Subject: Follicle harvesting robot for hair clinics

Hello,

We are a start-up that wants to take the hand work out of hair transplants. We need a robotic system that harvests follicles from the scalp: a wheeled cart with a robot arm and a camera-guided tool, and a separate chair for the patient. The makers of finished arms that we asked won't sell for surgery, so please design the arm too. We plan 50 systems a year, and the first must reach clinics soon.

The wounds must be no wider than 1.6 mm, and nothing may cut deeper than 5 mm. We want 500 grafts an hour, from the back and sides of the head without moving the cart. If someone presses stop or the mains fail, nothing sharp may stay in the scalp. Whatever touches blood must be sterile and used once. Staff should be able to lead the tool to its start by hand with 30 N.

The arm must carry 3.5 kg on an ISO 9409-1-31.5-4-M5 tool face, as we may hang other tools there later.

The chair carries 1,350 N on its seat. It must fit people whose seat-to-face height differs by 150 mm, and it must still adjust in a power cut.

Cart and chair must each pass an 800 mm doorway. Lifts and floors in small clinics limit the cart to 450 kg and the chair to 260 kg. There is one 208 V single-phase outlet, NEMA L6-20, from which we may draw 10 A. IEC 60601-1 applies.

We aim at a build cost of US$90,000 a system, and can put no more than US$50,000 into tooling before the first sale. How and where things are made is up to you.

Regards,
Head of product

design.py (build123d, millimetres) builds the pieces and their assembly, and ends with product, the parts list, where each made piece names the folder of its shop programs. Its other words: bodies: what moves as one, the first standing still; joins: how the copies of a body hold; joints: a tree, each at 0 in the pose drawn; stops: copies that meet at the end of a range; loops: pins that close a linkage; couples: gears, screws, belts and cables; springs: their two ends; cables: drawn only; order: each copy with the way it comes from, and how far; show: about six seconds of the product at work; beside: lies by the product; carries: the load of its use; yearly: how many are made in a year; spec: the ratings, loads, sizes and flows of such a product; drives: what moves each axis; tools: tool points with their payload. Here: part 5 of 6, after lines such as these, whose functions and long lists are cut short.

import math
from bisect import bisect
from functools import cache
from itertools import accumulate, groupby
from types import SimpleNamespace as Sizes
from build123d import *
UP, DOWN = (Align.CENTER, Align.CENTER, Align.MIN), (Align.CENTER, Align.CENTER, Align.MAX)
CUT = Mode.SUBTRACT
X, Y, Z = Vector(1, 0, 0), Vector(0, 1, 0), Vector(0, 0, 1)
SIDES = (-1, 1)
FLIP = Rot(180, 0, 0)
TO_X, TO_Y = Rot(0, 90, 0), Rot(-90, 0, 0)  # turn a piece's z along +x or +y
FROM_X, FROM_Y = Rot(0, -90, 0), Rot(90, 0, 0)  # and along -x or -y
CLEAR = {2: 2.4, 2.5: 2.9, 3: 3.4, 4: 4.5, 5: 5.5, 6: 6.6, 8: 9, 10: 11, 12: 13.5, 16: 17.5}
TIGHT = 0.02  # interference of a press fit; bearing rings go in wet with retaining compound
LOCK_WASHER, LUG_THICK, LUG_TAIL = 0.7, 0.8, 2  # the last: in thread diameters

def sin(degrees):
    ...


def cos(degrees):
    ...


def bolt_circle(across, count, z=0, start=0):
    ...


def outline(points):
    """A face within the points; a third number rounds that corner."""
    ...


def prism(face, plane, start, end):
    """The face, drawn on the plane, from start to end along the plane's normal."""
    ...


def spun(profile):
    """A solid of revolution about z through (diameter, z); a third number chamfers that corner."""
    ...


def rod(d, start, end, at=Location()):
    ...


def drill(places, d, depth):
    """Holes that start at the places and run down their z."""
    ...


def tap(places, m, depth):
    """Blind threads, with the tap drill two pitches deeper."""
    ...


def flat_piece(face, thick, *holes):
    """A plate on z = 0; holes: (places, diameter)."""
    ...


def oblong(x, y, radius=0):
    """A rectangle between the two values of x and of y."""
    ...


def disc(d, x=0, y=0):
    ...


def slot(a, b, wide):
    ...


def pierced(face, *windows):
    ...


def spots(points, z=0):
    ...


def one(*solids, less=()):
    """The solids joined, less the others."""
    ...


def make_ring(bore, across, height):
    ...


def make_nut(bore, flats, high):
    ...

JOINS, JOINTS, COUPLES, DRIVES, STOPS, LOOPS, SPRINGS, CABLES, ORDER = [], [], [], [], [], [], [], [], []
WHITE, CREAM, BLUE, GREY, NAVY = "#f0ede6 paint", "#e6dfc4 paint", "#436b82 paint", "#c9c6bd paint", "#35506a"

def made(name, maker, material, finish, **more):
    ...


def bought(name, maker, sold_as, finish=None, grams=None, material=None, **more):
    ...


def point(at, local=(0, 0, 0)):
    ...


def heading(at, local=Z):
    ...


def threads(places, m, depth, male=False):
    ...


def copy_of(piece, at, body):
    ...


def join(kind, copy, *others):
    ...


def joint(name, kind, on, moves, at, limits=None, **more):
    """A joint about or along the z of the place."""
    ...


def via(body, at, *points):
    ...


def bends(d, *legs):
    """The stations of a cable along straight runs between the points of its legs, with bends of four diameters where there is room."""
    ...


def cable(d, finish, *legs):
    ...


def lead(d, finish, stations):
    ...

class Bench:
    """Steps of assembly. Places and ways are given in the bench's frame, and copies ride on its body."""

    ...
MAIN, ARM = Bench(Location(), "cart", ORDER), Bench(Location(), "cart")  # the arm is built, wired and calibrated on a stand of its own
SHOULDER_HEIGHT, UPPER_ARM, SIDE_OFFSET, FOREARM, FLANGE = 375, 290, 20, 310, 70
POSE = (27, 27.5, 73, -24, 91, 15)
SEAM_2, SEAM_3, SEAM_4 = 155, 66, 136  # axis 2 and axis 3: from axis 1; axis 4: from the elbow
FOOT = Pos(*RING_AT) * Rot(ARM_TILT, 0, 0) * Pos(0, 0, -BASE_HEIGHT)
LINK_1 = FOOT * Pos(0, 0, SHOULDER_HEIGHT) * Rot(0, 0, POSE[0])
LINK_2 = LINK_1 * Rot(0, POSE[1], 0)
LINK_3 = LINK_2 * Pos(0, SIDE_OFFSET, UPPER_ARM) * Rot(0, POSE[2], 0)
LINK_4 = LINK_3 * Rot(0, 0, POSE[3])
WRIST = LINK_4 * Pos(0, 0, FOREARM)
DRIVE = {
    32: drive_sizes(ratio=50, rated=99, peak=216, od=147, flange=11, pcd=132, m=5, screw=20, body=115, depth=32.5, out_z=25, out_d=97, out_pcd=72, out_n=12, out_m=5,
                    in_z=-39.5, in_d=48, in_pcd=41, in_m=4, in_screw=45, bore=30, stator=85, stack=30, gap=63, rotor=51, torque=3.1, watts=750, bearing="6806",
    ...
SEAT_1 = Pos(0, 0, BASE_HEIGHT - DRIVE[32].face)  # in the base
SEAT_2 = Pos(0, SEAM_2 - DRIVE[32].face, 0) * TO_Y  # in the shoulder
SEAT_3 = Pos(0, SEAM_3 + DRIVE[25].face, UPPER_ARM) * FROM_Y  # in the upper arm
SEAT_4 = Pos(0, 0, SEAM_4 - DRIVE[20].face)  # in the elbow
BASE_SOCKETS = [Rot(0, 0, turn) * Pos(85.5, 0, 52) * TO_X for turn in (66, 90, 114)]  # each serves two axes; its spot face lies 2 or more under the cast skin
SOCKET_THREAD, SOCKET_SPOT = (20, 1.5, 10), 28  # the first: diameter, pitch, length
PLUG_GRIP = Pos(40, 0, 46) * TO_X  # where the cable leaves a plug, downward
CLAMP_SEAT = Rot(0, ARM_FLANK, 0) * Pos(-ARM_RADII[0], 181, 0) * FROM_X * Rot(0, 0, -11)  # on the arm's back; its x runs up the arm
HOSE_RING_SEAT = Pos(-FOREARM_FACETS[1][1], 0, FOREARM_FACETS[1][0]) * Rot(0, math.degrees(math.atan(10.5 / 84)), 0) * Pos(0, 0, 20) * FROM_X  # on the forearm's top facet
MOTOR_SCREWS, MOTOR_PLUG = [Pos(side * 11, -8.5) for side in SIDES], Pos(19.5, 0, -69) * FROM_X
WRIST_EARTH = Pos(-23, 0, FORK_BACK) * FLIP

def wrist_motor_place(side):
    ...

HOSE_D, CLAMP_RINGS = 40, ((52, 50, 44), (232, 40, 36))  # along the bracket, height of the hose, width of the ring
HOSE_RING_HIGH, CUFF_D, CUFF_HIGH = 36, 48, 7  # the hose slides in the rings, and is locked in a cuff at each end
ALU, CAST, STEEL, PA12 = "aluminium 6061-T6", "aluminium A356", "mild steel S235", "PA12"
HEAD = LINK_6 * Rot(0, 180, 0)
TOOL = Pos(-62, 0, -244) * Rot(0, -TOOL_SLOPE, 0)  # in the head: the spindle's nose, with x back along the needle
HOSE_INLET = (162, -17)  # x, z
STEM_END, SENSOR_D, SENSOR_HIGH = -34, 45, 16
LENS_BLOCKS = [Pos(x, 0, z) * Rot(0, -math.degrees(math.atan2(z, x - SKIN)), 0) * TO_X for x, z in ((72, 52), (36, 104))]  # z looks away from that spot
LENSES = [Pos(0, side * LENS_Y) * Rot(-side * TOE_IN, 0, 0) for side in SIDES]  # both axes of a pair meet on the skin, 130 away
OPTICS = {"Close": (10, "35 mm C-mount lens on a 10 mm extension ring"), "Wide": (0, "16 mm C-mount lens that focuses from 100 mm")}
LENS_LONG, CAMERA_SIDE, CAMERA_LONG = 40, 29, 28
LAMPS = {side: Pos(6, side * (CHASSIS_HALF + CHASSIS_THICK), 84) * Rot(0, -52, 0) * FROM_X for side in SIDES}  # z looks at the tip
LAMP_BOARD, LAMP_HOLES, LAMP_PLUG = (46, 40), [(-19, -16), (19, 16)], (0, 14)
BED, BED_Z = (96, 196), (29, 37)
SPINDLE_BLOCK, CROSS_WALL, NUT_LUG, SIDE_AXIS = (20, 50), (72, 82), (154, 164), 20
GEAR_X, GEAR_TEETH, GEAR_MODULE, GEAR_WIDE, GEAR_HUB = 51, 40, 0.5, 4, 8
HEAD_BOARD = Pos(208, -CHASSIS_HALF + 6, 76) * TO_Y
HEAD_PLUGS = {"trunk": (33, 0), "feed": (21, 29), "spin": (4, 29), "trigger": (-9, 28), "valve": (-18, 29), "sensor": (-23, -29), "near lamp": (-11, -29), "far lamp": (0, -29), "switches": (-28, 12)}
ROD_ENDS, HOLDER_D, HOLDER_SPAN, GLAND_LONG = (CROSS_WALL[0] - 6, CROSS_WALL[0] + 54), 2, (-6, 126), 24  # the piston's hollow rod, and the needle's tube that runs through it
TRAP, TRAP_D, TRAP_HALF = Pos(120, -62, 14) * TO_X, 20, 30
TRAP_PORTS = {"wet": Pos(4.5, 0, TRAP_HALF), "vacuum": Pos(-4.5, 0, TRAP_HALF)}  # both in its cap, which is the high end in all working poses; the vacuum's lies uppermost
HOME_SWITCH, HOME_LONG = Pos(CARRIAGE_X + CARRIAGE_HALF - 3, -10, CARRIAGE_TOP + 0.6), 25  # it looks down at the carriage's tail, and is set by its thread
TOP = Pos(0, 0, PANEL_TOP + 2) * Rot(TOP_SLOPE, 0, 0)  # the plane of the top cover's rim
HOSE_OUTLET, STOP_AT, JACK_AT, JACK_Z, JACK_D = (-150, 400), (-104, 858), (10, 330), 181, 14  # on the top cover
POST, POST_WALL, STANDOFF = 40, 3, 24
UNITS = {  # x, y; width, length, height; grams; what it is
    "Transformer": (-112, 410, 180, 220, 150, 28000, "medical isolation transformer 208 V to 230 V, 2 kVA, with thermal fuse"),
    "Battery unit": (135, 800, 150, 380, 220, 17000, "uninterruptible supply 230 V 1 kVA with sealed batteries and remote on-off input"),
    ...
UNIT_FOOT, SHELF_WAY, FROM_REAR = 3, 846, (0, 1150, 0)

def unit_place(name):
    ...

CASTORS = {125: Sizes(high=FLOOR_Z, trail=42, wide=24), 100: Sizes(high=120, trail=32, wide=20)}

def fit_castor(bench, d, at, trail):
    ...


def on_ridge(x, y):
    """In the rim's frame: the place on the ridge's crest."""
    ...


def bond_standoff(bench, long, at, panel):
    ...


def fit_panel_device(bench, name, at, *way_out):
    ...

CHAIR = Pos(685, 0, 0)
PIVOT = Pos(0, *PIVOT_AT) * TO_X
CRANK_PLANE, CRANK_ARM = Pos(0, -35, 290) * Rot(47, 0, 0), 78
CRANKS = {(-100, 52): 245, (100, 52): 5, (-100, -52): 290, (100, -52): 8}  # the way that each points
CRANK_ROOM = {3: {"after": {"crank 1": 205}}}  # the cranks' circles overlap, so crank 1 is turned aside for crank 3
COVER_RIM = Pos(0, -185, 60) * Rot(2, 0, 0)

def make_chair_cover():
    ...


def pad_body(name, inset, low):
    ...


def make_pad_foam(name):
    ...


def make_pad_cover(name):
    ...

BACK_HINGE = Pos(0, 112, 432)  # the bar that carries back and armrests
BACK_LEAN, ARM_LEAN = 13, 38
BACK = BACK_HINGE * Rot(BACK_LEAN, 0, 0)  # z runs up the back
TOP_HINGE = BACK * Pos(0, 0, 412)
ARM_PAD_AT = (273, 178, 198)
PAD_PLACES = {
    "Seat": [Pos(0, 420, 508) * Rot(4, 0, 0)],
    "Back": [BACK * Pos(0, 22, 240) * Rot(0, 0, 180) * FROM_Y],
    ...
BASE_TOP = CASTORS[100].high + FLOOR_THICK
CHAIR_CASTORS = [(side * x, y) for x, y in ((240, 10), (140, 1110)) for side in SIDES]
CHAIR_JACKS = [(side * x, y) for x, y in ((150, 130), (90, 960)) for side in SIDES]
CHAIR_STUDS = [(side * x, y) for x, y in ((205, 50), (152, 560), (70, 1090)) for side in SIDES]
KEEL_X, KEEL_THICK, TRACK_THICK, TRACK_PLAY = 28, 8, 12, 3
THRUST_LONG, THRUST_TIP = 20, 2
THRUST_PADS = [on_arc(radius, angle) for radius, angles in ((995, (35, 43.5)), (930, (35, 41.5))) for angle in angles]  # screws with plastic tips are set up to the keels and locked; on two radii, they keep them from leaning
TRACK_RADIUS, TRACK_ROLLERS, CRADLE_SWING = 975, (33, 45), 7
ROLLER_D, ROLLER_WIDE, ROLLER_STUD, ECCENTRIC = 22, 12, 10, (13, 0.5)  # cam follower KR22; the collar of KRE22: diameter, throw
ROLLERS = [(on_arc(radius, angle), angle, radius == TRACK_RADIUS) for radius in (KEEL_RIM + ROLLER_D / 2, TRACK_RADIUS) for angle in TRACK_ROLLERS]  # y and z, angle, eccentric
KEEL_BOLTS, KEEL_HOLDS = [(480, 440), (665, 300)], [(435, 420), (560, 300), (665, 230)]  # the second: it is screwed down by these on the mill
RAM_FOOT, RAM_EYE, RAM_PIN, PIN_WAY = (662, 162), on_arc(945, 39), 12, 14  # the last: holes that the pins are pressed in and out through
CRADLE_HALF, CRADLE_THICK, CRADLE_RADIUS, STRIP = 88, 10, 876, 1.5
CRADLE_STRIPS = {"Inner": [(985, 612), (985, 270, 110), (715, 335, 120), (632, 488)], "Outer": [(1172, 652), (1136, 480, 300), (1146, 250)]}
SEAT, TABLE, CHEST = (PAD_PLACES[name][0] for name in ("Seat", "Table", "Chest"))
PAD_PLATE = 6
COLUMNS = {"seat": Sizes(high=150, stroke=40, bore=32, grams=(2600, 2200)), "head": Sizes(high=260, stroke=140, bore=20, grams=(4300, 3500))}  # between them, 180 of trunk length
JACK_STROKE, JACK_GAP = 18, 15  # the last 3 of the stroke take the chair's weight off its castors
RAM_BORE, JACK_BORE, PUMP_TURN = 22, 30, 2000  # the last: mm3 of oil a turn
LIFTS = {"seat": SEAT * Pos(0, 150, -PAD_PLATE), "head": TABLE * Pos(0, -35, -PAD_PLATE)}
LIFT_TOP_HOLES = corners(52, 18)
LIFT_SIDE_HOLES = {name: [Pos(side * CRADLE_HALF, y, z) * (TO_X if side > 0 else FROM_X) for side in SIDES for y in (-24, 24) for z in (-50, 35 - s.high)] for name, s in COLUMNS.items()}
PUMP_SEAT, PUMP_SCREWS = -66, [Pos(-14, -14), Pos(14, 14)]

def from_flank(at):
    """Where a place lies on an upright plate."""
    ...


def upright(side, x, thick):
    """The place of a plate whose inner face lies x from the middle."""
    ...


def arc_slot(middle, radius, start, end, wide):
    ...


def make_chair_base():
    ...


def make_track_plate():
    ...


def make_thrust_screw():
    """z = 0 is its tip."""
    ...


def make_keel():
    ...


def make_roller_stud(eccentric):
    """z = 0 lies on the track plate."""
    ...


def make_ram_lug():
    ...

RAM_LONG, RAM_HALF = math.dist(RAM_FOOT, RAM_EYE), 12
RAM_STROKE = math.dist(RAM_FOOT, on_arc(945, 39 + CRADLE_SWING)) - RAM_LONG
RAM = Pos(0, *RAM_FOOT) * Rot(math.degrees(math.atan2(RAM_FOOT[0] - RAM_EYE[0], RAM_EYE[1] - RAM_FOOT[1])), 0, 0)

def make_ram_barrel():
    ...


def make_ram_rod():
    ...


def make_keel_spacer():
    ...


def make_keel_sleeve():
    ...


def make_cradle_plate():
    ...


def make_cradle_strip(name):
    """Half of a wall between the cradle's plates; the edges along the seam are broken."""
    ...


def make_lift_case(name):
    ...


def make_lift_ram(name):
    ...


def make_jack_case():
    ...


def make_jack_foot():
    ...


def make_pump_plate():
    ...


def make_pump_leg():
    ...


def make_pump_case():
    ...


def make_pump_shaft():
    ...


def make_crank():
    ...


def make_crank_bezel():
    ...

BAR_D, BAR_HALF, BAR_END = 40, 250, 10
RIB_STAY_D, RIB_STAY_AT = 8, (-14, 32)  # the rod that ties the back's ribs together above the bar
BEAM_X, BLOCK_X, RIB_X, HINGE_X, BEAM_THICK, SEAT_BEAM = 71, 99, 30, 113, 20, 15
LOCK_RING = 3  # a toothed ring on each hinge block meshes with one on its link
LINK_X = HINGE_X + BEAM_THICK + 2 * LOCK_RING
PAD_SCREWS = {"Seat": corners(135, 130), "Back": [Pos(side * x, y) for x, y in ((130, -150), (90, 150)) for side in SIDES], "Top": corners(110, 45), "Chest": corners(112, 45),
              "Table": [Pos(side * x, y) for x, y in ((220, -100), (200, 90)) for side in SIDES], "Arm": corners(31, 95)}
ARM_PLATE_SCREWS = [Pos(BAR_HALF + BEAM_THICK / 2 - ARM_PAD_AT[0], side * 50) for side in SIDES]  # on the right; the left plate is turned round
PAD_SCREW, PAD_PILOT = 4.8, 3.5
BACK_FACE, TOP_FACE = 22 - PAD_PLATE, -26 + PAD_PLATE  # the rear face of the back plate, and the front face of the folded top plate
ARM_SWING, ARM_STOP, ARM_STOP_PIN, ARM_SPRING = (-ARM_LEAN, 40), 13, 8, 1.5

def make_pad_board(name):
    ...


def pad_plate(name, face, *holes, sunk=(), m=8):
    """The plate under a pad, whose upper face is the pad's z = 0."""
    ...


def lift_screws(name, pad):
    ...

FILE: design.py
@cache
def make_seat_plate():
    return pad_plate("Seat", pierced(oblong((-155, 155), (-165, 188), 45), oblong((-50, 50), (-120, 80), 20)), sunk=lift_screws("seat", SEAT))


@cache
def make_seat_beam():
    y, z = BACK_HINGE.position.Y, BACK_HINGE.position.Z
    under = lambda along, down=0: tuple(from_flank(SEAT * Pos(0, along, -PAD_PLATE - down)).position)[:2]
    tail = [(under(100)[0], 468, 8), (*under(100, 18), 8), (*under(182, 18), 6), under(182)]  # it runs on beside the column's head
    face = outline([(y - 30, z - 30, 29), (y + 40, z - 30, 60), (350, 452, 200), *tail, under(-160), (y + 90, z + 36, 60), (y - 30, z + 30, 29)])
    return flat_piece(pierced(face, disc(BAR_D + 0.4, y, z)), SEAT_BEAM)


@cache
def make_back_bar():
    with BuildPart() as bar:
        Cylinder(BAR_D / 2, 2 * BAR_HALF)
        for end in (Pos(0, 0, BAR_HALF), FLIP * Pos(0, 0, BAR_HALF)):
            tap([end], BAR_END, 24)
            add([end * at * spun([(0, 0), (ARM_STOP_PIN - TIGHT, 0), (ARM_STOP_PIN - TIGHT, -15), (0, -17.4)]) for at in bolt_circle(2 * ARM_STOP, 2)], mode=CUT)
    return bar.part


@cache
def make_back_block():
    return flat_piece(pierced(outline([(-30, -30, 29), (30, -30, 29), (30, 20), (BACK_FACE, 34), (BACK_FACE, 120), (-6, 120, 8), (-30, 20, 30)]), disc(BAR_D + 0.4)), BEAM_THICK)


@cache
def make_back_rib():
    return flat_piece(pierced(outline([(-26, -26, 25), (26, -26, 25), (26, 20), (BACK_FACE, 34), (BACK_FACE, 300), (TOP_FACE, 280), (TOP_FACE, 60), (-26, 20)]), disc(BAR_D + 0.4)), PAD_PLATE)


@cache
def make_rib_stay():
    with BuildPart() as stay:
        Cylinder(RIB_STAY_D / 2, 2 * RIB_X)
    return stay.part


@cache
def make_back_plate():
    face = outline([(-150, -195, 15), (150, -195, 15), (150, -125, 15), (60, -60, 30), (150, 130, 30), (150, 186, 3), (-150, 186, 3), (-150, 130, 30), (-60, -60, 30), (-150, -125, 15)])
    return pad_plate("Back", pierced(face, outline([(0, -70, 10), (90, 128, 6), (-90, 128, 6)])))


@cache
def make_hinge_block():
    return flat_piece(outline([(-15, -22, 8), (BACK_FACE, -22), (BACK_FACE, 14), (-15, 14, 8)]), BEAM_THICK, ([Location()], 12.3))


@cache
def make_hinge_rod():
    half = LINK_X - LOCK_RING - 0.5
    with BuildPart() as hinge:
        Cylinder(6, 2 * half)
        tap([Pos(0, 0, half), FLIP * Pos(0, 0, half)], 6, 18)
    return hinge.part


@cache
def make_top_link():
    return flat_piece(outline([(-12, 13, 11), (13, 13, 12), (13, -20, 20), (-4, -70, 40), (-6, -230, 6), (TOP_FACE, -230), (TOP_FACE, -70), (-BACK_FACE, -50), (-BACK_FACE, -5)]), PAD_PLATE, ([Location()], CLEAR[6]))


@cache
def make_top_plate():
    return pad_plate("Top", pierced(oblong((-152, 152), (-66, 66), 15), oblong((-22, 22), (-40, 40), 12)))


@cache
def make_star_knob():
    with BuildPart() as knob:
        add([rod(6, -20, 0), rod(14, 0, 16), rod(24, 12, 24), *(rod(11, 13, 23, at) for at in bolt_circle(26, 5))])
    return knob.part


@cache
def make_arm_post():
    top, ends = ARM_PAD_AT[2] - PAD_PLATE, [90 - ARM_LEAN - swing for swing in ARM_SWING[::-1]]
    face = disc(42).fuse(slot((0, 0), (ARM_PAD_AT[1] - 22, top - 16), 28), oblong((ARM_PAD_AT[1] - 70, ARM_PAD_AT[1] + 105), (top - 22, top), 4)).clean().faces()[0]
    with BuildPart() as post:
        add(flat_piece(pierced(face, *(arc_slot((0, 0), ARM_STOP, *(end + turn for end in ends), ARM_STOP_PIN + 0.3) for turn in (0, 180))), BEAM_THICK, ([Location()], BAR_END + 0.5)))
        tap([Pos(ARM_PAD_AT[1] + at.position.Y, top, BEAM_THICK / 2) * TO_Y for at in ARM_PLATE_SCREWS], 6, 16)
    return post.part


@cache
def make_armrest_plate():
    return pad_plate("Arm", oblong((-41, 41), (-110, 110), 12), sunk=ARM_PLATE_SCREWS, m=6)


# ---------------------------------------------------------------- Table, head block and face rest

TABLE_RAIL, TABLE_RAIL_D = [(-240, -172), (-334, -172, 45), (-292, 152, 90), (0, 192, 900), (292, 152, 90), (334, -172, 45), (240, -172)], 22
BLOCK_HALF, BLOCK_WALL, BLOCK_TOP = 95, 3.5, 895
FACE_REST, FACE_PLATE, FACE_D, FACE_WELL = Pos(0, 1062, BLOCK_TOP), 8, 128, 95  # the well under the face opens into the breathing recess
BLOCK_TIES, TIE_SEAT = [Pos(0, y, z) * FROM_X for y, z in ((1138, 876), (980, 862), (935, 765), (900, 745))], 5  # screws that hold the block's halves together
CHEST_FACE = CHEST * Pos(0, 0, -PAD_PLATE)
BLOCK_SCREWS = {  # z looks out of the block
    "table": [TABLE * Pos(x, y) * FLIP for x in (-76, 76) for y in (-130, 14)],
    "chest": [CHEST_FACE * Pos(x, y) for x in (-76, 76) for y in (-10, 90)],
    "face": [FACE_REST * Pos(x, y) for x in (-76, 76) for y in (-58, 58)],
}
STRAP_POSTS, STRAP_RING, STRAP_HIGH = [Rot(0, 0, 90 + turn) * Pos(137, 0) for turn in (-108, -48, 48, 108)], (264, 286), 136
CRADLE_SCREWS = [Pos(-107, 0), Pos(107, 0), Pos(0, 107)]


def rail_line():
    with BuildLine(mode=Mode.PRIVATE) as line:
        Polyline([p[:2] for p in TABLE_RAIL])
        for x, y, radius in TABLE_RAIL[1:-1]:
            fillet(line.vertices().sort_by_distance((x, y, 0))[0], radius)
    return line.wire()


@cache
def make_table_rail():
    with BuildPart() as rail:
        with BuildSketch(Plane((*TABLE_RAIL[0], 0), z_dir=-X)):
            Circle(TABLE_RAIL_D / 2)
            Circle(TABLE_RAIL_D / 2 - 2, mode=CUT)
        sweep(path=rail_line())
    return rail.part


@cache
def make_table_plate():
    within = offset(outline(TABLE_RAIL), -TABLE_RAIL_D / 2, mode=Mode.PRIVATE).face()
    tabs = [oblong((-400, 400), (-75, -45)), *(oblong((x - 15, x + 15), (0, 300)) for x in (-150, 150))]
    face = oblong((-245, 245), (-146, 115), 25).fuse(*tabs).clean().intersect(within).faces()[0]
    face = pierced(face, *(Pos(side * 165, 0) * oblong((-35, 35), (-25, 60), 15) for side in SIDES))
    return pad_plate("Table", face, ([TABLE.inverse() * at for at in BLOCK_SCREWS["table"]], CLEAR[5]), sunk=lift_screws("head", TABLE))


@cache
def make_chest_plate():
    holes = [CHEST.inverse() * at for at in BLOCK_SCREWS["chest"]]
    return pad_plate("Chest", oblong((-124, 124), (-60, 104), 14), (holes, CLEAR[5]))


def block_profile():
    on = lambda at, y, z=0: tuple(from_flank(at * Pos(0, y, z)).position)[:2]
    return outline([on(TABLE, -146), on(TABLE, 26), (*on(TABLE, 26, 54), 30), (1150, BLOCK_TOP - 30, 30), (1150, BLOCK_TOP), (975, BLOCK_TOP), (*on(CHEST_FACE, 122), 20), (*on(CHEST_FACE, -40), 12)])


def breathing_recess(grown):
    half, low, high = 48 + grown, 735 - grown, 858 + grown
    recess = prism(outline([(-half + 8, low, 10), (half - 8, low, 10), (half, high, 10), (-half, high, 10)]), Plane.XZ, -1200, grown - FACE_REST.position.Y)
    return one(recess, FACE_REST * spun([(0, 1), (FACE_D + 2 * grown, 1), (FACE_D + 2 * grown, -FACE_WELL - grown, 30), (0, -FACE_WELL - grown)]))


@cache
def make_head_block(side):
    screws = [at for places in BLOCK_SCREWS.values() for at in places if at.position.X > 0]
    room = prism(offset(block_profile(), -BLOCK_WALL, mode=Mode.PRIVATE).face(), Plane.YZ, -1, BLOCK_HALF - BLOCK_WALL - 1)
    with BuildPart() as half:
        add(prism(block_profile(), Plane.YZ, 0, BLOCK_HALF))
        chamfer(half.faces().sort_by(Axis.X)[-1].edges(), 3)
        add(one(room, less=[breathing_recess(BLOCK_WALL), *(rod(13, -18, 0, at) for at in screws), *(rod(15, -BLOCK_HALF, 0, at) for at in BLOCK_TIES)]), mode=CUT)
        add(breathing_recess(0), mode=CUT)
        drill(screws, 3.8, 15)
        if side < 0:
            mirror(about=Plane.YZ, mode=Mode.REPLACE)
            add([at * spun([(0, 0), (CLEAR[4], 0), (CLEAR[4], TIE_SEAT), (9.5, TIE_SEAT), (9.5, BLOCK_HALF), (0, BLOCK_HALF)]) for at in BLOCK_TIES], mode=CUT)
        else:
            drill(BLOCK_TIES, 3.4, 15)
    return half.part


def chin_gap(half):
    return outline([(-half, 0), (half, 0), (half, -90), (half + 40, -160), (-half - 40, -160), (-half, -90)])


@cache
def make_face_plate():
    ears = [slot((0, 0), tuple(at.position)[:2], 26) for at in STRAP_POSTS]
    face = pierced(disc(240).fuse(*ears).clean(), disc(FACE_D), chin_gap(38))
    return flat_piece(face, FACE_PLATE, ([FACE_REST.inverse() * at for at in BLOCK_SCREWS["face"]] + CRADLE_SCREWS, CLEAR[5]), (STRAP_POSTS, CLEAR[4]))


@cache
def make_face_cradle():
    outer = spun([(FACE_D, 0), (240, 0), (248, 34, 3), (232, 36, 3), (200, 25, 8), (FACE_D, 18, 5)])
    inner = spun([(134, -1), (234, -1), (241, 30), (234, 32), (201, 21.5), (134, 14)])
    with BuildPart() as cradle:
        add(one(outer, less=[prism(chin_gap(38), Plane.XY, -5, 50), one(inner, less=[prism(chin_gap(41), Plane.XY, -5, 50), *(rod(12, -5, 50, at) for at in CRADLE_SCREWS)])]))
        drill([at * FLIP for at in CRADLE_SCREWS], 3.8, 14)
    return cradle.part


@cache
def make_strap_post():
    with BuildPart() as post:
        Cylinder(5, STRAP_HIGH, align=UP)
        tap([FLIP, Pos(0, 0, STRAP_HIGH)], 4, 10)
    return post.part


@cache
def make_strap_ring():
    notches = [at * disc(6) for at in bolt_circle(STRAP_RING[1], 30, start=0) if at.position.Y > -60 and min((at.position - post.position).length for post in STRAP_POSTS) > 11]
    return flat_piece(pierced(disc(STRAP_RING[1]), disc(STRAP_RING[0]), outline([(0, 0), (200, -170), (-200, -170)]), *notches), 4, (STRAP_POSTS, CLEAR[4]))


# ---------------------------------------------------------------- Pendant: it hangs by its hook on the left armrest

PENDANT_ON_PAD = Pos(26, 58, 77) * Rot(0, 0, -24) * Rot(0, 76, 0)
PENDANT_PLAN = [(-28, -100, 22), (28, -100, 22), (29, -10, 200), (37, 100, 18), (-37, 100, 18), (-29, -10, 200)]
PENDANT_WALL, PENDANT_DEEP, PENDANT_FRONT = 3, 32, 9
PENDANT_SCREWS = [Pos(0, -78), Pos(-20, 30), Pos(20, 30)]
PENDANT_STOP, PENDANT_GLAND = Pos(0, 100, -14.4) * TO_Y, Pos(0, -100, -16) * FROM_Y
PENDANT_KEYS = [Pos(x, y) for x in (-15, 0, 15) for y in range(-72, 85, 22)]


def pendant_plan(inset):
    return offset(outline(PENDANT_PLAN), -inset, mode=Mode.PRIVATE).face() if inset else outline(PENDANT_PLAN)


@cache
def make_pendant_case():
    hook = PENDANT_ON_PAD.inverse() * prism(outline([(40, 66), (40, 80), (-30, 84, 22), (-30, 14, 5), (-18, 14, 5), (-18, 70, 12)]), Plane.XZ, -158, -128)
    pad, wall = (PENDANT_ON_PAD.inverse() * pad_body("Arm", -grown, 0) for grown in (0, PENDANT_WALL))  # the wall follows the hollow in which the case lies on the pad
    with BuildPart() as case:
        add(prism(pendant_plan(0), Plane.XY, -PENDANT_DEEP, 0))
        fillet(case.faces().sort_by(Axis.Z)[0].edges(), 1.5)
        add(hook)
        add(one(prism(pendant_plan(PENDANT_WALL), Plane.XY, PENDANT_WALL - PENDANT_DEEP, 1), less=[wall, *(rod(11, -40, 2, at) for at in PENDANT_SCREWS)]), mode=CUT)
        add([rod(22.3, -5, 5, PENDANT_STOP), rod(12.2, -5, 5, PENDANT_GLAND)], mode=CUT)
        add([rod(d, -PENDANT_DEEP, z, at) for at in PENDANT_SCREWS for d, z in ((7, -6), (CLEAR[3], 0))], mode=CUT)
        add(pad, mode=CUT)
    return case.part


@cache
def make_pendant_front():
    with BuildPart() as front:
        add(prism(pendant_plan(0), Plane.XY, 0, PENDANT_FRONT))
        fillet(front.faces().sort_by(Axis.Z)[-1].edges(), 4)
        drill([at * FLIP for at in PENDANT_SCREWS], 2.3, 7.8)
        drill([Pos(0, -40, PENDANT_FRONT)], 8, PENDANT_FRONT)
    return front.part


@cache
def make_gland():
    with BuildPart() as gland:
        add([make_nut(6, 15, 3.5), spun([(5.2, -8), (12, -8), (12, 5.5), (16.7, 5.5), (16.7, 16), (12, 22), (5.2, 22)])])
    return gland.part

@cache
def make_keypad():
    with BuildPart() as keypad:
        add(prism(pendant_plan(4.5), Plane.XY, 0, 1))
        add([at * prism(oblong((-5.5, 5.5), (-7, 7), 3), Plane.XY, 1, 3) for at in PENDANT_KEYS])
    return keypad.part


def fit_pad(bench, name, at):
    pad = Bench(bench.frame * at, bench.body)
    board = pad.put(made(f"{name} board", lambda: make_pad_board(name), "plywood", NAVY + " paint"))
    foam = pad.put(made(f"{name} foam", lambda: make_pad_foam(name), "foam", "#e8dfb0 foam"))
    cover = pad.put(made(f"{name} upholstery", lambda: make_pad_cover(name), "leather", NAVY + " leather"), travel=90)
    join("glue", board, foam, cover)
    bench.group(f"{cover.lower()} on its board", pad, heading(at), 60)
    bench.screws(PAD_SCREW, 16, [at * hole * Pos(0, 0, -PAD_PLATE) * FLIP for hole in PAD_SCREWS[name]], kind="Tapping screw")


def fit_lift(bench, name):
    s, word = COLUMNS[name], {"seat": "Lift", "head": "Head lift"}[name]
    sold_as = f"hydraulic lifting column 176 x 80, bore {s.bore}, stroke {s.stroke}, 2500 N, guided"
    case = bought(f"{word} case", lambda: make_lift_case(name), sold_as, "anodised aluminium", s.grams[0], "aluminium", threads=threads(LIFT_SIDE_HOLES[name], 8, 13))
    ram = bought(f"{word} ram", lambda: make_lift_ram(name), sold_as, "anodised aluminium", s.grams[1], "aluminium", threads=threads(LIFT_TOP_HOLES, 8, 18))
    parts = bench.unit([(case, "cradle"), (ram, name + " rest")], LIFTS[name])
    joint(name + " height", "slide", "cradle", name + " rest", CHAIR * LIFTS[name], (0, s.stroke), holds_by=parts)


def fit_seat():
    grey, seat = "#a7a59c paint", Bench(CHAIR, "seat rest")
    part = lambda bench, name, maker, *where, finish=grey: bench.put(made(name, maker, STEEL, finish), *where)
    fit_lift(seat, "seat")
    frame = Bench(CHAIR, "seat rest")
    bar = part(frame, "Back bar", make_back_bar, BACK_HINGE * TO_X)
    ribs = [part(frame, "Back rib", make_back_rib, BACK * upright(side, RIB_X, PAD_PLATE), X * side, 260, finish=grey) for side in SIDES]
    join("weld", part(frame, "Rib stay", make_rib_stay, BACK * Pos(0, *RIB_STAY_AT) * TO_X, heading(BACK, -Y)), *ribs)
    beams = [part(frame, "Seat beam", make_seat_beam, upright(side, BEAM_X, SEAT_BEAM), X * side, 260) for side in SIDES]
    blocks = [part(frame, "Back block", make_back_block, BACK * upright(side, BLOCK_X, BEAM_THICK), X * side, 260) for side in SIDES]
    plate = part(frame, "Seat plate", make_seat_plate, SEAT * Pos(0, 0, -PAD_PLATE))
    back = part(frame, "Back plate", make_back_plate, PAD_PLACES["Back"][0] * Pos(0, 0, -PAD_PLATE), heading(BACK), 60, finish="#3c3c3c paint")
    hinges = [part(frame, "Hinge block", make_hinge_block, TOP_HINGE * upright(side, HINGE_X, BEAM_THICK), -Y) for side in SIDES]
    join("weld", bar, *ribs, *beams, *blocks), join("weld", plate, *beams), join("weld", back, *ribs, *blocks, *hinges)
    # The rings' teeth aren't drawn; the links spring 0.6 outward and free them when the knob is slackened
    ring = bought("Lock ring", lambda: make_ring(12.5, 24, LOCK_RING), "weld-on toothed locking ring 24 x 12.5 x 3, 48 face teeth", "blackened steel", None, "mild steel")
    ends, locks = [TOP_HINGE * FROM_X, TOP_HINGE * TO_X], []
    for out, hinge in zip(ends, hinges):
        locks.append(frame.put(ring, out * Pos(0, 0, LINK_X - 2 * LOCK_RING), heading(out), 10))
        join("weld", locks[-1], hinge)
    seat.group("seat frame", frame, heading(SEAT), 60)
    seat.screws(8, 20, [SEAT * at for at in lift_screws("seat", SEAT)], kind="Sunk screw")
    fit_pad(seat, "Seat", SEAT), fit_pad(seat, "Back", PAD_PLACES["Back"][0])

    flap, rest = Bench(CHAIR, "top pad"), seat.at(CHAIR, "top pad")
    plate = part(flap, "Top plate", make_top_plate, PAD_PLACES["Top"][0] * Pos(0, 0, -PAD_PLATE))
    links = [part(flap, "Top link", make_top_link, TOP_HINGE * upright(side, LINK_X, PAD_PLATE), X * side) for side in SIDES]
    join("weld", plate, *links)
    for out, link in zip(ends, links):
        locks.append(flap.put(ring, out * Pos(0, 0, LINK_X - LOCK_RING), heading(out, -Z), 10))
        join("weld", locks[-1], link)
    fit_pad(flap, "Top", PAD_PLACES["Top"][0])
    rest.put(made("Hinge rod", make_hinge_rod, "stainless steel 303", "stainless steel"), TOP_HINGE * TO_X, X, 300)
    rest.group("top pad", flap, heading(BACK, -Y), 60)
    end = Pos(0, 0, LINK_X + PAD_PLATE)
    rest.screws(6, 20, [TOP_HINGE * TO_X * end], finish="stainless steel")
    rest.put(bought("Star knob", make_star_knob, "star knob 36 with stud M6 x 20", "stainless steel", 60, "stainless steel", threads=threads([Location()], 6, 20, True)), TOP_HINGE * FROM_X * end, -X, 25)
    joint("top pad", "hinge", "seat rest", "top pad", CHAIR * TOP_HINGE * TO_X, (-180, 0), holds_by=locks[1::2])
    STOPS.extend([{"joint": "top pad", "at": 0, "between": [plate, ribs[0]]}, {"joint": "top pad", "at": -180, "between": [links[0], back]}])

    for side, name, pad in zip(SIDES, ("left armrest", "right armrest"), PAD_PLACES["Arm"]):
        out, arm, rest = BACK_HINGE * (TO_X if side > 0 else FROM_X), Bench(CHAIR, name), seat.at(CHAIR, name)
        collar = bought("Bar collar", lambda: one(make_ring(BAR_D + 0.05, 56, 22), less=[rod(6, 0, 30, Pos(0, 0, 11) * FROM_Y)]), "shaft collar 40 x 56 x 22", "stainless steel", None, "stainless steel",
                        threads=threads([Pos(0, -28, 11) * FROM_Y], 6, 8))
        seat.put(collar, out * Pos(0, 0, 124), X * side, 160)
        seat.screws(6, 8, [out * Pos(0, -28, 135) * FROM_Y], kind="Set screw")
        stop, _ = (seat.pin(ARM_STOP_PIN, 24, out * at, X * side, bar) for at in bolt_circle(2 * ARM_STOP, 2, BAR_HALF - 14))
        post = arm.put(made("Arm post", make_arm_post, ALU, "anodised aluminium"), BACK_HINGE * Rot(ARM_LEAN, 0, 0) * upright(side, BAR_HALF, BEAM_THICK))
        turned = pad * Rot(0, 0, 90 - 90 * side)
        arm.put(made("Armrest plate", make_armrest_plate, ALU, "anodised aluminium"), turned * Pos(0, 0, -PAD_PLATE), heading(pad))
        arm.screws(6, 20, [turned * at for at in ARM_PLATE_SCREWS], kind="Sunk screw")
        fit_pad(arm, "Arm", pad)
        rest.group(name, arm, X * side, 60)
        seat.put(bought("Arm spring", lambda: make_ring(12.3, 34, ARM_SPRING), "disc spring 34 x 12.3 x 1.5, 3000 N, pressed flat", "stainless steel", None, "spring steel"), out * Pos(0, 0, BAR_HALF + BEAM_THICK), X * side, 10)
        seat.screws(BAR_END, 40, [out * Pos(0, 0, BAR_HALF + BEAM_THICK + ARM_SPRING)], finish="stainless steel", kind="Button screw")
        joint(name, "hinge", "seat rest", name, CHAIR * BACK_HINGE * TO_X, ARM_SWING, holds_by=[post, bar])
        STOPS.extend({"joint": name, "at": end, "between": [post, stop]} for end in ARM_SWING)
    return seat


def fit_head_rest():
    rest = Bench(CHAIR, "head rest")
    fit_lift(rest, "head")
    plate = rest.put(made("Table plate", make_table_plate, STEEL, CREAM), TABLE * Pos(0, 0, -PAD_PLATE))
    join("weld", rest.put(made("Table rail", make_table_rail, STEEL, CREAM), TABLE * Pos(0, 0, -PAD_PLATE / 2), heading(TABLE), 60), plate)
    rest.screws(8, 20, [TABLE * at for at in lift_screws("head", TABLE)], kind="Sunk screw")
    fit_pad(rest, "Table", TABLE)
    for side, word in zip(SIDES, ("Left", "Right")):
        rest.put(made(f"{word} head block", lambda side=side: make_head_block(side), PA12, CREAM), way=heading(TABLE))
    rest.screws(4.2, 16, [at * Pos(0, 0, TIE_SEAT) for at in BLOCK_TIES], kind="Tapping screw", then=[(-80, 0, 0)])
    fasten = lambda bench, where, thick: bench.screws(PAD_SCREW, 19, [at * Pos(0, 0, thick) for at in BLOCK_SCREWS[where]], kind="Tapping screw")
    fasten(rest, "table", PAD_PLATE)
    rest.put(made("Chest plate", make_chest_plate, ALU, "aluminium"), CHEST_FACE, heading(CHEST))
    fasten(rest, "chest", PAD_PLATE)
    fit_pad(rest, "Chest", CHEST)
    face = rest.at(CHAIR * FACE_REST)
    face.put(made("Face plate", make_face_plate, ALU, "aluminium"))
    fasten(rest, "face", FACE_PLATE)
    face.put(made("Face cradle", make_face_cradle, PA12, WHITE), Pos(0, 0, FACE_PLATE))
    face.screws(PAD_SCREW, 19, [at * FLIP for at in CRADLE_SCREWS], kind="Tapping screw")
    for at in STRAP_POSTS:
        face.put(made("Strap post", make_strap_post, "stainless steel 303", "stainless steel"), at * Pos(0, 0, FACE_PLATE))
    face.screws(4, 16, [at * FLIP for at in STRAP_POSTS])
    face.put(made("Strap ring", make_strap_ring, "stainless steel 304", "stainless steel"), Pos(0, 0, FACE_PLATE + STRAP_HIGH))
    face.screws(4, 12, [at * Pos(0, 0, FACE_PLATE + STRAP_HIGH + 4) for at in STRAP_POSTS], finish="stainless steel", kind="Button screw")
    return rest


def fit_pendant():
    at = PAD_PLACES["Arm"][0] * PENDANT_ON_PAD
    bench = Bench(CHAIR * at, "pendant")
    bench.put(made("Pendant case", make_pendant_case, PA12, WHITE))
    fit_panel_device(bench, "Stop button", PENDANT_STOP, (0, 0, 50))
    bench.put(bought("Pendant gland", make_gland, "GLAND M12", "grey plastic"), PENDANT_GLAND, -Y, 15)
    nut = bought("Gland nut", lambda: make_nut(12, 15, 3), "gland lock nut M12 x 1.5", "nickel", None, "brass", threads=[{"male": False, "d": 12, "pitch": 1.5, "from": [0, 0, 0], "to": [0, 0, 3]}])
    bench.put(nut, PENDANT_GLAND * Pos(0, 0, -PENDANT_WALL - 3), [(0, 6, 0), (0, 0, 40)])
    front = bench.put(made("Pendant front", make_pendant_front, PA12, BLUE))
    bench.screws(2.9, 13, [hole * Pos(0, 0, -6) * FLIP for hole in PENDANT_SCREWS], kind="Tapping screw")
    join("glue", bench.put(bought("Keypad", make_keypad, "silicone membrane keypad, 24 keys, with serial encoder, 24 V", "#35607f plastic", 25, "PET"), Pos(0, 0, PENDANT_FRONT)), front)
    MAIN.at(CHAIR * PAD_PLACES["Arm"][0]).group("pendant", bench, Z, 80)
    joint("pendant", "slide", "left armrest", "pendant", CHAIR * PAD_PLACES["Arm"][0], (0, 80), loose=True)


def fit_chair():
    coat, main = "#55585c paint", MAIN.at(CHAIR)
    part = lambda name, maker, *where, finish=coat, bench=main, **more: bench.put(made(name, maker, STEEL, finish), *where, **more)
    base = part("Chair base", make_chair_base, Pos(0, 0, CASTORS[100].high))
    lugs = [part("Ram lug", make_ram_lug, upright(side, RAM_HALF, KEEL_THICK)) for side in SIDES]
    legs = [part("Pump leg", make_pump_leg, upright(side, 48, KEEL_THICK)) for side in SIDES]
    tracks = [part("Track plate", make_track_plate, upright(side, KEEL_X + KEEL_THICK + TRACK_PLAY, TRACK_THICK)) for side in SIDES]
    pumps, deck = [], MAIN.at(CHAIR * CRANK_PLANE * Pos(0, 0, PUMP_SEAT))
    join("weld", base, *lugs, *legs, *tracks), join("weld", part("Pump plate", make_pump_plate, bench=deck), *legs)
    for k, (hub, turn) in enumerate(CRANKS.items(), 1):
        sold_as, at = f"hand crank hydraulic pump with self-locking spindle, {PUMP_TURN // 1000} cm3 a turn, 55 cm3, 100 bar", deck.frame * Pos(*hub)
        pumps.append([copy_of(bought("Pump case", make_pump_case, sold_as, "aluminium", 620, "aluminium", threads=threads(PUMP_SCREWS, 6, 14)), at, "cart"),
                      copy_of(bought("Pump shaft", make_pump_shaft, sold_as, "bright steel", 65, "steel"), at * Rot(0, 0, turn), f"crank {k}")])
        deck.step(pumps[-1], [(0, 0, -8.5), (hub[0], 0, 0)], 0)
        deck.screws(6, 16, [Pos(*hub) * hole * Pos(0, 0, PAD_PLATE) for hole in PUMP_SCREWS])

    keels = [main.put(made("Keel", make_keel, "wear steel 450 HB", coat), upright(side, KEEL_X, KEEL_THICK), travel=280, body="cradle") for side in SIDES]
    rollers = []
    for k, (side, (spot, angle, eccentric)) in enumerate(((side, roller) for side in SIDES for roller in ROLLERS), 1):
        at = Location(Plane((side * (KEEL_X + KEEL_THICK + TRACK_PLAY), *spot), (0, cos(angle), -sin(angle)), X * side))
        name, sold_as = ("Eccentric roller", "eccentric cam follower KRE22") if eccentric else ("Roller", "cam follower KR22")
        sold_as, stud = f"{sold_as}, roller {ROLLER_D} x {ROLLER_WIDE}, stud M10 x 1", [{"male": True, "d": ROLLER_STUD, "pitch": 1, "from": [0, 0, 11], "to": [0, 0, 23]}]
        parts = [(bought(f"{name} stud", lambda eccentric=eccentric: make_roller_stud(eccentric), sold_as, "bright steel", 27 + 4 * eccentric, "bearing steel", threads=stud), "cart"),
                 (bought(name, lambda: one(rod(ROLLER_D, -ROLLER_WIDE - 0.6, -0.6), less=[rod(14.05, -20, 0)]), sold_as, "bright steel", 18, "bearing steel"), f"roller {k}")]
        rollers.append(main.unit(parts, at, [(-side * 38, 0, 0), (0, -300, 90)])[1])
        main.put(bought("Roller washer", lambda: make_ring(10.5, 20, 2), "ISO7089 M10"), at * Pos(0, 0, TRACK_THICK), X * side, 15)
        main.put(bought("Roller nut", lambda: make_nut(ROLLER_STUD, 16, 5), "ISO4035 M10x1"), at * Pos(0, 0, TRACK_THICK + 2), X * side, 15)
        joint(f"roller {k}", "hinge", "cart", f"roller {k}", CHAIR * at)
    for at in (Pos(side * (KEEL_X + KEEL_THICK), *spot) * (TO_X if side > 0 else FROM_X) for side in SIDES for spot in THRUST_PADS):
        main.put(bought("Thrust screw", make_thrust_screw, f"thrust screw M10 x {THRUST_LONG} with POM tip", "blackened steel", None, "steel",
                        threads=threads([Pos(0, 0, THRUST_TIP + THRUST_LONG)], 10, THRUST_LONG, True)), at, heading(at), 20)
        main.put(bought("Thrust nut", lambda: make_nut(10, 16, 5), "ISO4035 M10"), at * Pos(0, 0, TRACK_PLAY + TRACK_THICK), heading(at), 15)
    sold_as = f"single-acting hydraulic cylinder {RAM_BORE} x 120 with eyes, 100 bar"
    ram = main.unit([(bought("Ram barrel", make_ram_barrel, sold_as, "black paint", 700, "steel"), "ram barrel"), (bought("Ram rod", make_ram_rod, sold_as, "chrome", 330, "steel"), "ram rod")], RAM, travel=330)
    main.pin(RAM_PIN, 40, Pos(-20, *RAM_FOOT) * TO_X, X, *lugs, beyond=20)
    main.pin(RAM_PIN, 70, Pos(-35, *RAM_EYE) * TO_X, X, *keels, body="cradle", beyond=24)
    jacks, sold_as = [], f"hydraulic floor lock, bore {JACK_BORE}, stroke {JACK_STROKE}, spring return, stud M16 with thread lock"
    for k, at in enumerate(spots(CHAIR_JACKS, CASTORS[100].high), 1):
        jacks.append(main.unit([(bought("Floor lock", make_jack_case, sold_as, "zinc steel", 520, "steel", threads=threads([Pos(0, 0, 18)], 16, 18, True)), "cart"),
                                (bought("Floor lock foot", make_jack_foot, sold_as, "zinc steel", 380, "steel"), f"floor lock {k}")], at, -Z, 25))
        joint(f"floor lock {k}", "slide", "cart", f"floor lock {k}", CHAIR * at * FLIP, (0, JACK_STROKE), holds_by=jacks[-1])
    hood = Bench(CHAIR, "cart")
    cover = hood.put(made("Chair cover", make_chair_cover, "ABS", BLUE), COVER_RIM)
    for at in spots(CHAIR_STUDS, BASE_TOP + STANDOFF):
        bond_standoff(hood, STANDOFF, at * FLIP, cover)
    main.group("chair cover", hood, Z, 450)
    main.screws(6, 30, [at * FLIP for at in spots(CHAIR_STUDS, CASTORS[100].high)])
    for at in spots(CHAIR_CASTORS, CASTORS[100].high):
        fit_castor(main, 100, at, 90)

    seat, rest, cradle = fit_seat(), fit_head_rest(), main.at(CHAIR, "cradle")
    for y, z in KEEL_BOLTS:
        part("Keel spacer", make_keel_spacer, Pos(-KEEL_X, y, z) * TO_X, finish="zinc steel", bench=cradle)
    for side, word in zip(SIDES, ("left", "right")):
        half, out = Bench(CHAIR, "cradle"), TO_X if side > 0 else FROM_X
        wall = part("Cradle plate", make_cradle_plate, upright(side, CRADLE_HALF, CRADLE_THICK), finish=CREAM, bench=half)
        for name in CRADLE_STRIPS:
            join("weld", half.put(made(f"{name} strip", lambda name=name: make_cradle_strip(name), "steel DC01", CREAM), upright(side, 0.4, CRADLE_HALF - 0.4), X * -side), wall)
        for y, z in KEEL_BOLTS:
            join("weld", part("Keel sleeve", make_keel_sleeve, Pos(side * (KEEL_X + KEEL_THICK), y, z) * out, X * -side, finish=CREAM, bench=half), wall)
        cradle.group(f"{word} cradle half", half, X * side, 120)
        cradle.screws(10, 85, [Pos(side * (CRADLE_HALF + CRADLE_THICK), y, z) * out for y, z in KEEL_BOLTS], finish="zinc steel")
    for (name, at), bench in zip(LIFTS.items(), (seat, rest)):
        cradle.group(name + " rest", bench, heading(at), COLUMNS[name].high + 30)
        cradle.screws(8, 20, [at * hole * Pos(0, 0, CRADLE_THICK) for hole in LIFT_SIDE_HOLES[name]], finish="zinc steel", kind="Button screw")
    worked = [*((f"{name} height", crank, s.stroke, s.bore) for (name, s), crank in zip(COLUMNS.items(), (1, 3))), ("ram", 2, round(RAM_STROKE, 1), RAM_BORE),
              *((f"floor lock {k + 1}", 4, JACK_STROKE, JACK_BORE) for k in range(len(jacks)))]
    turned = {k: round(360 * sum(travel * math.pi * bore**2 / 4 for _, crank, travel, bore in worked if crank == k) / PUMP_TURN) for k in range(1, len(CRANKS) + 1)}
    for k, ((hub, turn), pump) in enumerate(zip(CRANKS.items(), pumps), 1):
        at, hand = CRANK_PLANE * Pos(*hub) * Rot(0, 0, turn), Bench(CHAIR * CRANK_PLANE * Pos(*hub) * Rot(0, 0, turn), f"crank {k}")
        crank = hand.put(bought("Crank", make_crank, "crank handle 78 with revolving grip and 12 mm stem with a flat", "black paint", 210, "steel"))
        join("glue", crank, hand.put(made("Crank bezel", make_crank_bezel, "brass C360", "brass"), way=-Z, travel=100)), join("press", crank, pump[1])
        main.group(f"crank {k}", hand, heading(at), 110)
        joint(f"crank {k}", "hinge", "cart", f"crank {k}", CHAIR * at, (0, turned[k]), holds_by=pump, **CRANK_ROOM.get(k, {}))
    joint("cradle", "hinge", "cart", "cradle", CHAIR * PIVOT * FLIP, (0, CRADLE_SWING), holds_by=ram)
    joint("ram swing", "hinge", "cart", "ram barrel", CHAIR * RAM * TO_X)
    joint("ram", "slide", "ram barrel", "ram rod", CHAIR * RAM, (0, round(RAM_STROKE, 1)))
    LOOPS.append({"between": ["ram rod", "cradle"], "at": point(CHAIR, (0, *RAM_EYE)), "axis": [1, 0, 0]})
    STOPS.extend({"joint": "cradle", "at": end, "between": [keels[0], rollers[2]]} for end in (0, CRADLE_SWING))
    # The "cables" of these couples are oil lines. Each pump's self-locking spindle holds its columns, ram or locks through the oil, and weight or spring returns them
    COUPLES.extend({"follows": name, "drive": f"crank {k}", "ratio": travel / turned[k], "cable": True} for name, k, travel, _ in worked)
    fit_pendant()


# ================================================================ Cables and tubes; but for the hose, the cord and the pendant's lead
#
# Supply                                   from                                       to
#   208 V AC 10 A, with earth              inlet, filter and fuse                     breaker and mains contactor on the relay panel, then the transformer; earth to studs on frame and rear panel
#   230 V AC 8.7 A, isolated               transformer                                battery unit (2.2 A); through the relay panel, both pumps (1.2 A) and, through two contactors, the arm
#                                                                                     controller, whose input limit is set to 5.2 A: enough for any one axis at rated torque and full speed
#   230 V AC 4.3 A, backed up              battery unit                               computer and power supply (1.9 A); on a mains failure the arm brakes, and the head draws its punch back
#   300 V DC bus, 24 V brakes, 5 V         arm controller                             axes 1 to 6
#   24 V DC 5 A                            power supply, through the relay panel      safety relay, fans, pendant, brake release, logic and lamps of the head board
#   24 V DC 2 A, cut by a stop             safety relay's contacts                    both motor bridges and the needle valve on the head board; vent and suction valves
#   48 V DC, over the network leads        computer                                   four cameras
# Load                                     driver or input                            cable
#   axes 1 and 2, 750 W, 11 A peak         controller amplifiers 1 and 2              cable 10 to the base's first socket; in the arm, bundles 6 with phases of 1 mm2
#   axis 3, 400 W, 7 A; axis 4, 200 W      controller amplifiers 3 and 4              cable 10 to the second socket; bundles 5 with phases of 0.6 mm2
#   axes 5 and 6, 100 W, 2.5 A peak        controller amplifiers 5 and 6              cable 10 to the third socket; bundles 4.5 with phases of 0.25 mm2
#   arm's earth                            controller's earth terminal                the second cable, then wire 3 through all four sleeves, from stud to stud in shoulder, upper arm, elbow and wrist fork
#   brakes, without drive power            controller's release input                 leads 4 and 5: while its button is held, the selector gives backed-up 24 V to one brake
#   feed motor 15 W and spin motor 8 W     two 3.6 A bridges on the head board        motor leads 2.5, with the encoder's pairs
#   needle valve 1 W, two lamps 2 W each   three transistors on the head board        leads 2
#   home switch and piston sensor, 24 V    two inputs of the head board               leads 2
#   force sensor, 5 V                      serial input of the head board             lead 3
#   head board: both 24 V rails, CAN       relay panel, and through it the computer   trunk 8 in the hose
#   four cameras, 2.5 W each               computer's GigE ports; head board          a network lead 5 each in the hose, and a trigger lead 2
#   compressor 150 W                       a pump relay, by the pressure switch       leads 7 and 3; it runs for some 4 s in every 9 minutes
#   vacuum pump 120 W                      a pump relay, by the computer              lead 7; it runs only while a session needs suction
#   vacuum regulator 3 W, its sensor,      computer's serial line and 24 V output,    lead 5 to the relay panel, and lead 6 from there
#     suction valve 2 W                      which a stop cuts: the line then vents
#   two fans 3 W, vent valve 2 W           power supply, safety relay                 leads 2 and 3
#   pendant's keypad, state of the stop    computer's serial and 24 V inputs          the pendant's lead 5 to the relay panel's terminals, and lead 6 from there
#   screen, keyboard, network              computer                                   leads 5 to three sockets in the rear panel
#   on-off switch                          mains contactor, battery unit's input      leads 5 and 4; off, nothing is live beyond the breaker
#   stop buttons on cart and pendant       both channels of the safety relay          leads 4 and 5; it opens the contactors, drops the brakes, cuts the head's drives and vents the needle;
#                                                                                     springs then draw needle and punch out of the scalp
# A bundle is three phases, earth, a brake pair and a screened encoder quad: loose thin-wall ETFE cores without a jacket, tied in a guide at each end of a sleeve and free to twist between

EARTH_WIRE, AIR_TUBE, SUCTION_TUBE = "#7fb52e rubber", "#3f7fd0 plastic", "#d9dde0 plastic"
GUIDE_RUNS = {1: (20, 30), 2: (20, 30), 3: (14, 28), 4: (14, 20)}  # at each axis, how far from the encoder and from the output's face the harness turns


def lay_hose():
    back, ring, inlet, outlet = LINK_2 * CLAMP_SEAT, LINK_4 * HOSE_RING_SEAT * Pos(-14, 0, HOSE_RING_HIGH), HEAD * Pos(HOSE_INLET[0], 0, HOSE_INLET[1]), TOP * on_ridge(*HOSE_OUTLET)
    (x1, z1, _), (x2, z2, _) = CLAMP_RINGS
    marks = [("cart", outlet, (0, 0, -12), Z), ("cart", outlet, (0, 0, 30), Z), ("cart", Location(), (-240, 228, 1292), (-0.7, -0.6, 0.4)), ("upper arm", back, (x1 - 30, 0, z1 + 2), (1, 0, -0.07)),
             ("upper arm", back, (x2 + 20, 0, z2 - 1), (1, 0, -0.03)), ("elbow", Location(), (-100, -52, 1673), (1, -0.05, 0.1)), ("elbow", Location(), (30, -40, 1655), (1, 0.2, -0.15)), ("forearm", ring, (0, 0, 0), X),
             ("forearm", Location(), (290, 45, 1664), (1, 0.35, -0.08)), ("flange", inlet, (0, 0, 40), -Z), ("flange", inlet, (0, 0, -14), -Z)]
    stations = [(body, Vector(point(at, spot)), Vector(heading(at, way)).normalized()) for body, at, spot, way in marks]
    lead(HOSE_D, "#f2efe8 plastic", stations)  # the corrugated hose is drawn smooth
    tool, top = HEAD * TOOL, lambda name, dx, dy, up=0: point(unit_place(name), (dx, dy, UNITS[name][4] + up))

    def through_hose(d, finish, turn, cart, head, radius=9):
        """turn: its lane in the hose. cart, head: its way before and after the hose."""
        lane = [(body, spot + (across * cos(turn) + way.cross(across) * sin(turn)) * radius, way) for body, spot, way in stations for across in [way.cross(Y).normalized()]]
        (_, first, up), (_, last, down) = lane[0], lane[-1]
        before = bends(d, via("cart", Location(), *cart), [("cart", first - up * 200), ("cart", first)])
        lead(d, finish, [*before[:-1], *lane, *bends(d, [("flange", last), ("flange", last + down * 22)], head)[1:]])

    in_head = lambda *points: via("flange", tool, *points)
    through_hose(8, "grey rubber", 0, [top("Relay panel", -20, 0), top("Relay panel", -20, 0, 170), (20, 520, 850)], in_head((246, 8, 76)) + via("flange", tool * HEAD_BOARD, (*HEAD_PLUGS["trunk"], 1.6)), 0)
    for k, (camera, side) in enumerate((at * lens, side) for at in LENS_BLOCKS for lens, side in zip(LENSES, SIDES)):
        over_block = via("flange", HEAD, (90, 28 * side, -52), (40, 29 * side, -43), (-34, 29 * side, -42))  # the wide pair's leads pass beside the force sensor
        way = in_head((236, 6 * k - 2, 92), (186, 10 * side + 2, 100)) if k < 2 else in_head((236, 6 * k - 2, 98)) + over_block
        back = LENS_LONG + OPTICS["Close" if k < 2 else "Wide"][0] + CAMERA_LONG + 4
        through_hose(5, "#3c8a4a rubber", 60 + 60 * k + 60 * (k > 1), [top("Computer", -30, 12 * k - 20), top("Computer", -30, 12 * k - 20, 45)], way + via("flange", tool * camera, (0, 0, back + 14), (0, 0, back)))
    up_from = lambda dx, dy, lane, z: [top("Air set", dx, dy, -30), (*top("Air set", dx, dy)[:2], z), (lane, SHELF_WAY, z), (lane, SHELF_WAY, 790), (lane, 540, 830)]
    through_hose(4, AIR_TUBE, 0, up_from(-8, 50, 55, 420), in_head((240, 22, 58), (182, 22, 52)))
    suction = [top("Vacuum set", 0, 40), (*top("Vacuum set", 0, 40)[:2], 428), (65, SHELF_WAY, 428), (65, SHELF_WAY, 790), (65, 540, 830)]
    through_hose(4, SUCTION_TUBE, 180, suction, in_head((250, 18, 68), (186, 0, 70), (156, -22, 56), (156, -56, 56), (184, -58, 48)) + via("flange", tool * TRAP * TRAP_PORTS["vacuum"], (0, 0, 34), (0, 0, 10)))


def lay_arm_leads():
    seats = [(FOOT * SEAT_1, 32, "cart", "shoulder"), (LINK_1 * SEAT_2, 32, "shoulder", "upper arm"), (LINK_2 * SEAT_3, 25, "upper arm", "elbow"), (LINK_3 * SEAT_4, 20, "elbow", "forearm")]
    for at in BASE_SOCKETS:
        x = point(FOOT * at * PLUG_GRIP)[0]
        cable(10, "#e07b1a rubber", via("cart", FOOT * at * PLUG_GRIP, (0, 0, 0), (0, 0, 190)), via("cart", Location(), (x, 370, unit_place("Arm controller").position.Z + UNITS["Arm controller"][4])))
    for axis in (*range(1, 7), earth := 7):
        across = lambda count, radius: (0, 3.6 * (count == 2)) if axis == earth else tuple(bolt_circle(2 * radius, count)[6 - axis].position)[:2]  # its lane in a bundle of so many
        socket, lane = (BASE_SOCKETS[1], (5, 0)) if axis == earth else (BASE_SOCKETS[(axis - 1) // 2], (0, 3.5 - 7 * (axis % 2)))
        legs = [via("cart", FOOT * socket, (*lane, -SOCKET_THREAD[2]), (*lane, -28), *[(38, lane[1], -28)] * (axis > 1))]
        for k, (seat, size, fixed, moving) in enumerate(seats[:axis], 1):
            s = DRIVE[size]
            u, v = across(6 - k, s.throat / 2 - 3.3) if k < axis else (0, s.brake_pcd / 2 - 2)
            if k == 2:
                legs.append(via("shoulder", LINK_1, (u, SEAM_2 - s.face + s.end - 20, -70)))
            if k == 3:
                legs.append(via("upper arm", LINK_2, (u, 170 + v * (k < axis), 100), (u, 160 + v * (k < axis), UPPER_ARM - 104), (u, 184, UPPER_ARM - 70)))
            if k == 4 < axis:
                legs.append(via("elbow", LINK_3, (2 * u, 24, -68 + v), (2 * u, -22, -68 + v), (u, v, -24)))  # a slack loop, over which the twist of axis 4 spreads
            if k == axis:
                legs.append(via(fixed, seat, (34, v, s.end - 9), (26, v, s.end - 4), (9, v, s.end - 4)))
            else:
                before, after = GUIDE_RUNS[k]
                legs += [via(fixed, seat, (u, v, s.end - before), (u, v, s.end + before - 6)), via(moving, seat, (u, v, s.face + 18 - after), (u, v, s.face + after))]
            if axis == earth and k < len(seats):  # the earth wire is looped from stud to stud
                stud = seat * Pos(0, 0, s.face) * Rot(0, 0, -POSE[2] if k == 3 else POSE[k - 1]) * s.earth
                tail = [(22, 0, 7), (4 * LUG_TAIL, 0, LOCK_WASHER + LUG_THICK)]
                cable(3, EARTH_WIRE, *legs, via(moving, stud, (26, 14, 18), *tail))
                legs = [via(moving, stud, *tail[::-1], (29, 5, 22))]
        if axis == earth:
            legs.append(via("forearm", WRIST * WRIST_EARTH, (-3, 0, 92), (4 * LUG_TAIL - 3, 0, 60), (4 * LUG_TAIL - 3, 0, 12), (4 * LUG_TAIL, 0, LOCK_WASHER + LUG_THICK)))
        elif axis > 4:
            legs.append(via("forearm", WRIST * wrist_motor_place(2 * axis - 11) * MOTOR_PLUG, (-24, 0, -4), (-9, 0, -4)))
        cable(*((3, EARTH_WIRE) if axis == earth else ((6, 5, 4.5)[(axis - 1) // 2], "#e07b1a rubber")), *legs)

def lay_head_leads():
    tool = HEAD * TOOL
    run = lambda d, *points, last="flange", finish="black rubber": cable(d, finish, via("flange", tool, *points[:-1]), via(last, tool, points[-1]))
    plug = lambda name: [tuple(point(HEAD_BOARD, (*HEAD_PLUGS[name], high))) for high in (1.6, 15)]
    run(2.5, *plug("feed"), (240, -SIDE_AXIS, 42), (256, -SIDE_AXIS, 42), (256, -SIDE_AXIS, 0), (BED[1] + 52, -SIDE_AXIS, 0))
    run(2.5, *plug("spin"), (222, 30, 20), (150, 30, 0), (132, SIDE_AXIS, 0), (GEAR_X + 61, SIDE_AXIS, 0), last="slide")
    run(2, *plug("valve"), (173, 0, 50), (173, 15, 50))
    run(3, (173, 29, 44), (173, 34, 44), (205, 34, 44), (205, 24, 10), (150, 8, 4), (118, 10, 6), (108, 6, 0), last="slide", finish=AIR_TUBE)
    wet = [tuple(point(TRAP * TRAP_PORTS["wet"], (0, 0, out))) for out in (10, 28)]
    run(3, *wet, (176, -45, -12), (176, -8, -15), (176, 0, 0), (ROD_ENDS[1] + GLAND_LONG, 0, 0), last="needle", finish=SUCTION_TUBE)  # it is thrown away with the trap
    home = tuple(point(HOME_SWITCH, (0, 0, HOME_LONG)))
    run(2, *plug("switches"), (*home[:2], 66), home)
    run(2, *plug("switches"), (180, -8, 46), (204, -4, 44), (204, -4, 22), (180, -3, 8), (150, -7, 7), (120, -9, 4), (104, -9, 0), (100, -6, 0), last="slide")  # the piston's sensor
    run(3, *plug("sensor"), (172, -16, 146), tuple(point(TOOL.inverse(), (SENSOR_D / 2 + 12, 0, STEM_END - 9))), tuple(point(TOOL.inverse(), (SENSOR_D / 2, 0, STEM_END - 9))))
    for side, word, lens in zip(SIDES, ("near", "far"), LENSES):
        lamp = [tuple(point(LAMPS[side], (0, side * (LAMP_BOARD[1] / 2 + 1 + LAMP_PLUG[1] + out), high))) for out, high in ((14, 11), (0, 11), (0, 1.6))]
        run(2, *plug(word + " lamp"), (170, side * 20, 96 - 3 * side), (140, side * 26, 102), (140, side * 62, 98), (60, side * 92, 84), *lamp)
        ways = [(176, side * 12, 78)], [(196, side * 22, 104), *(tuple(point(TOOL.inverse(), (x, side * 35, -46))) for x in (44, -38))]
        for at, way, (ring, _) in zip(LENS_BLOCKS, ways, OPTICS.values()):
            run(2, *plug("trigger"), *way, *(tuple(point(at * lens, (9, 0, z))) for z in (LENS_LONG + ring + CAMERA_LONG + out for out in (10, 0))))
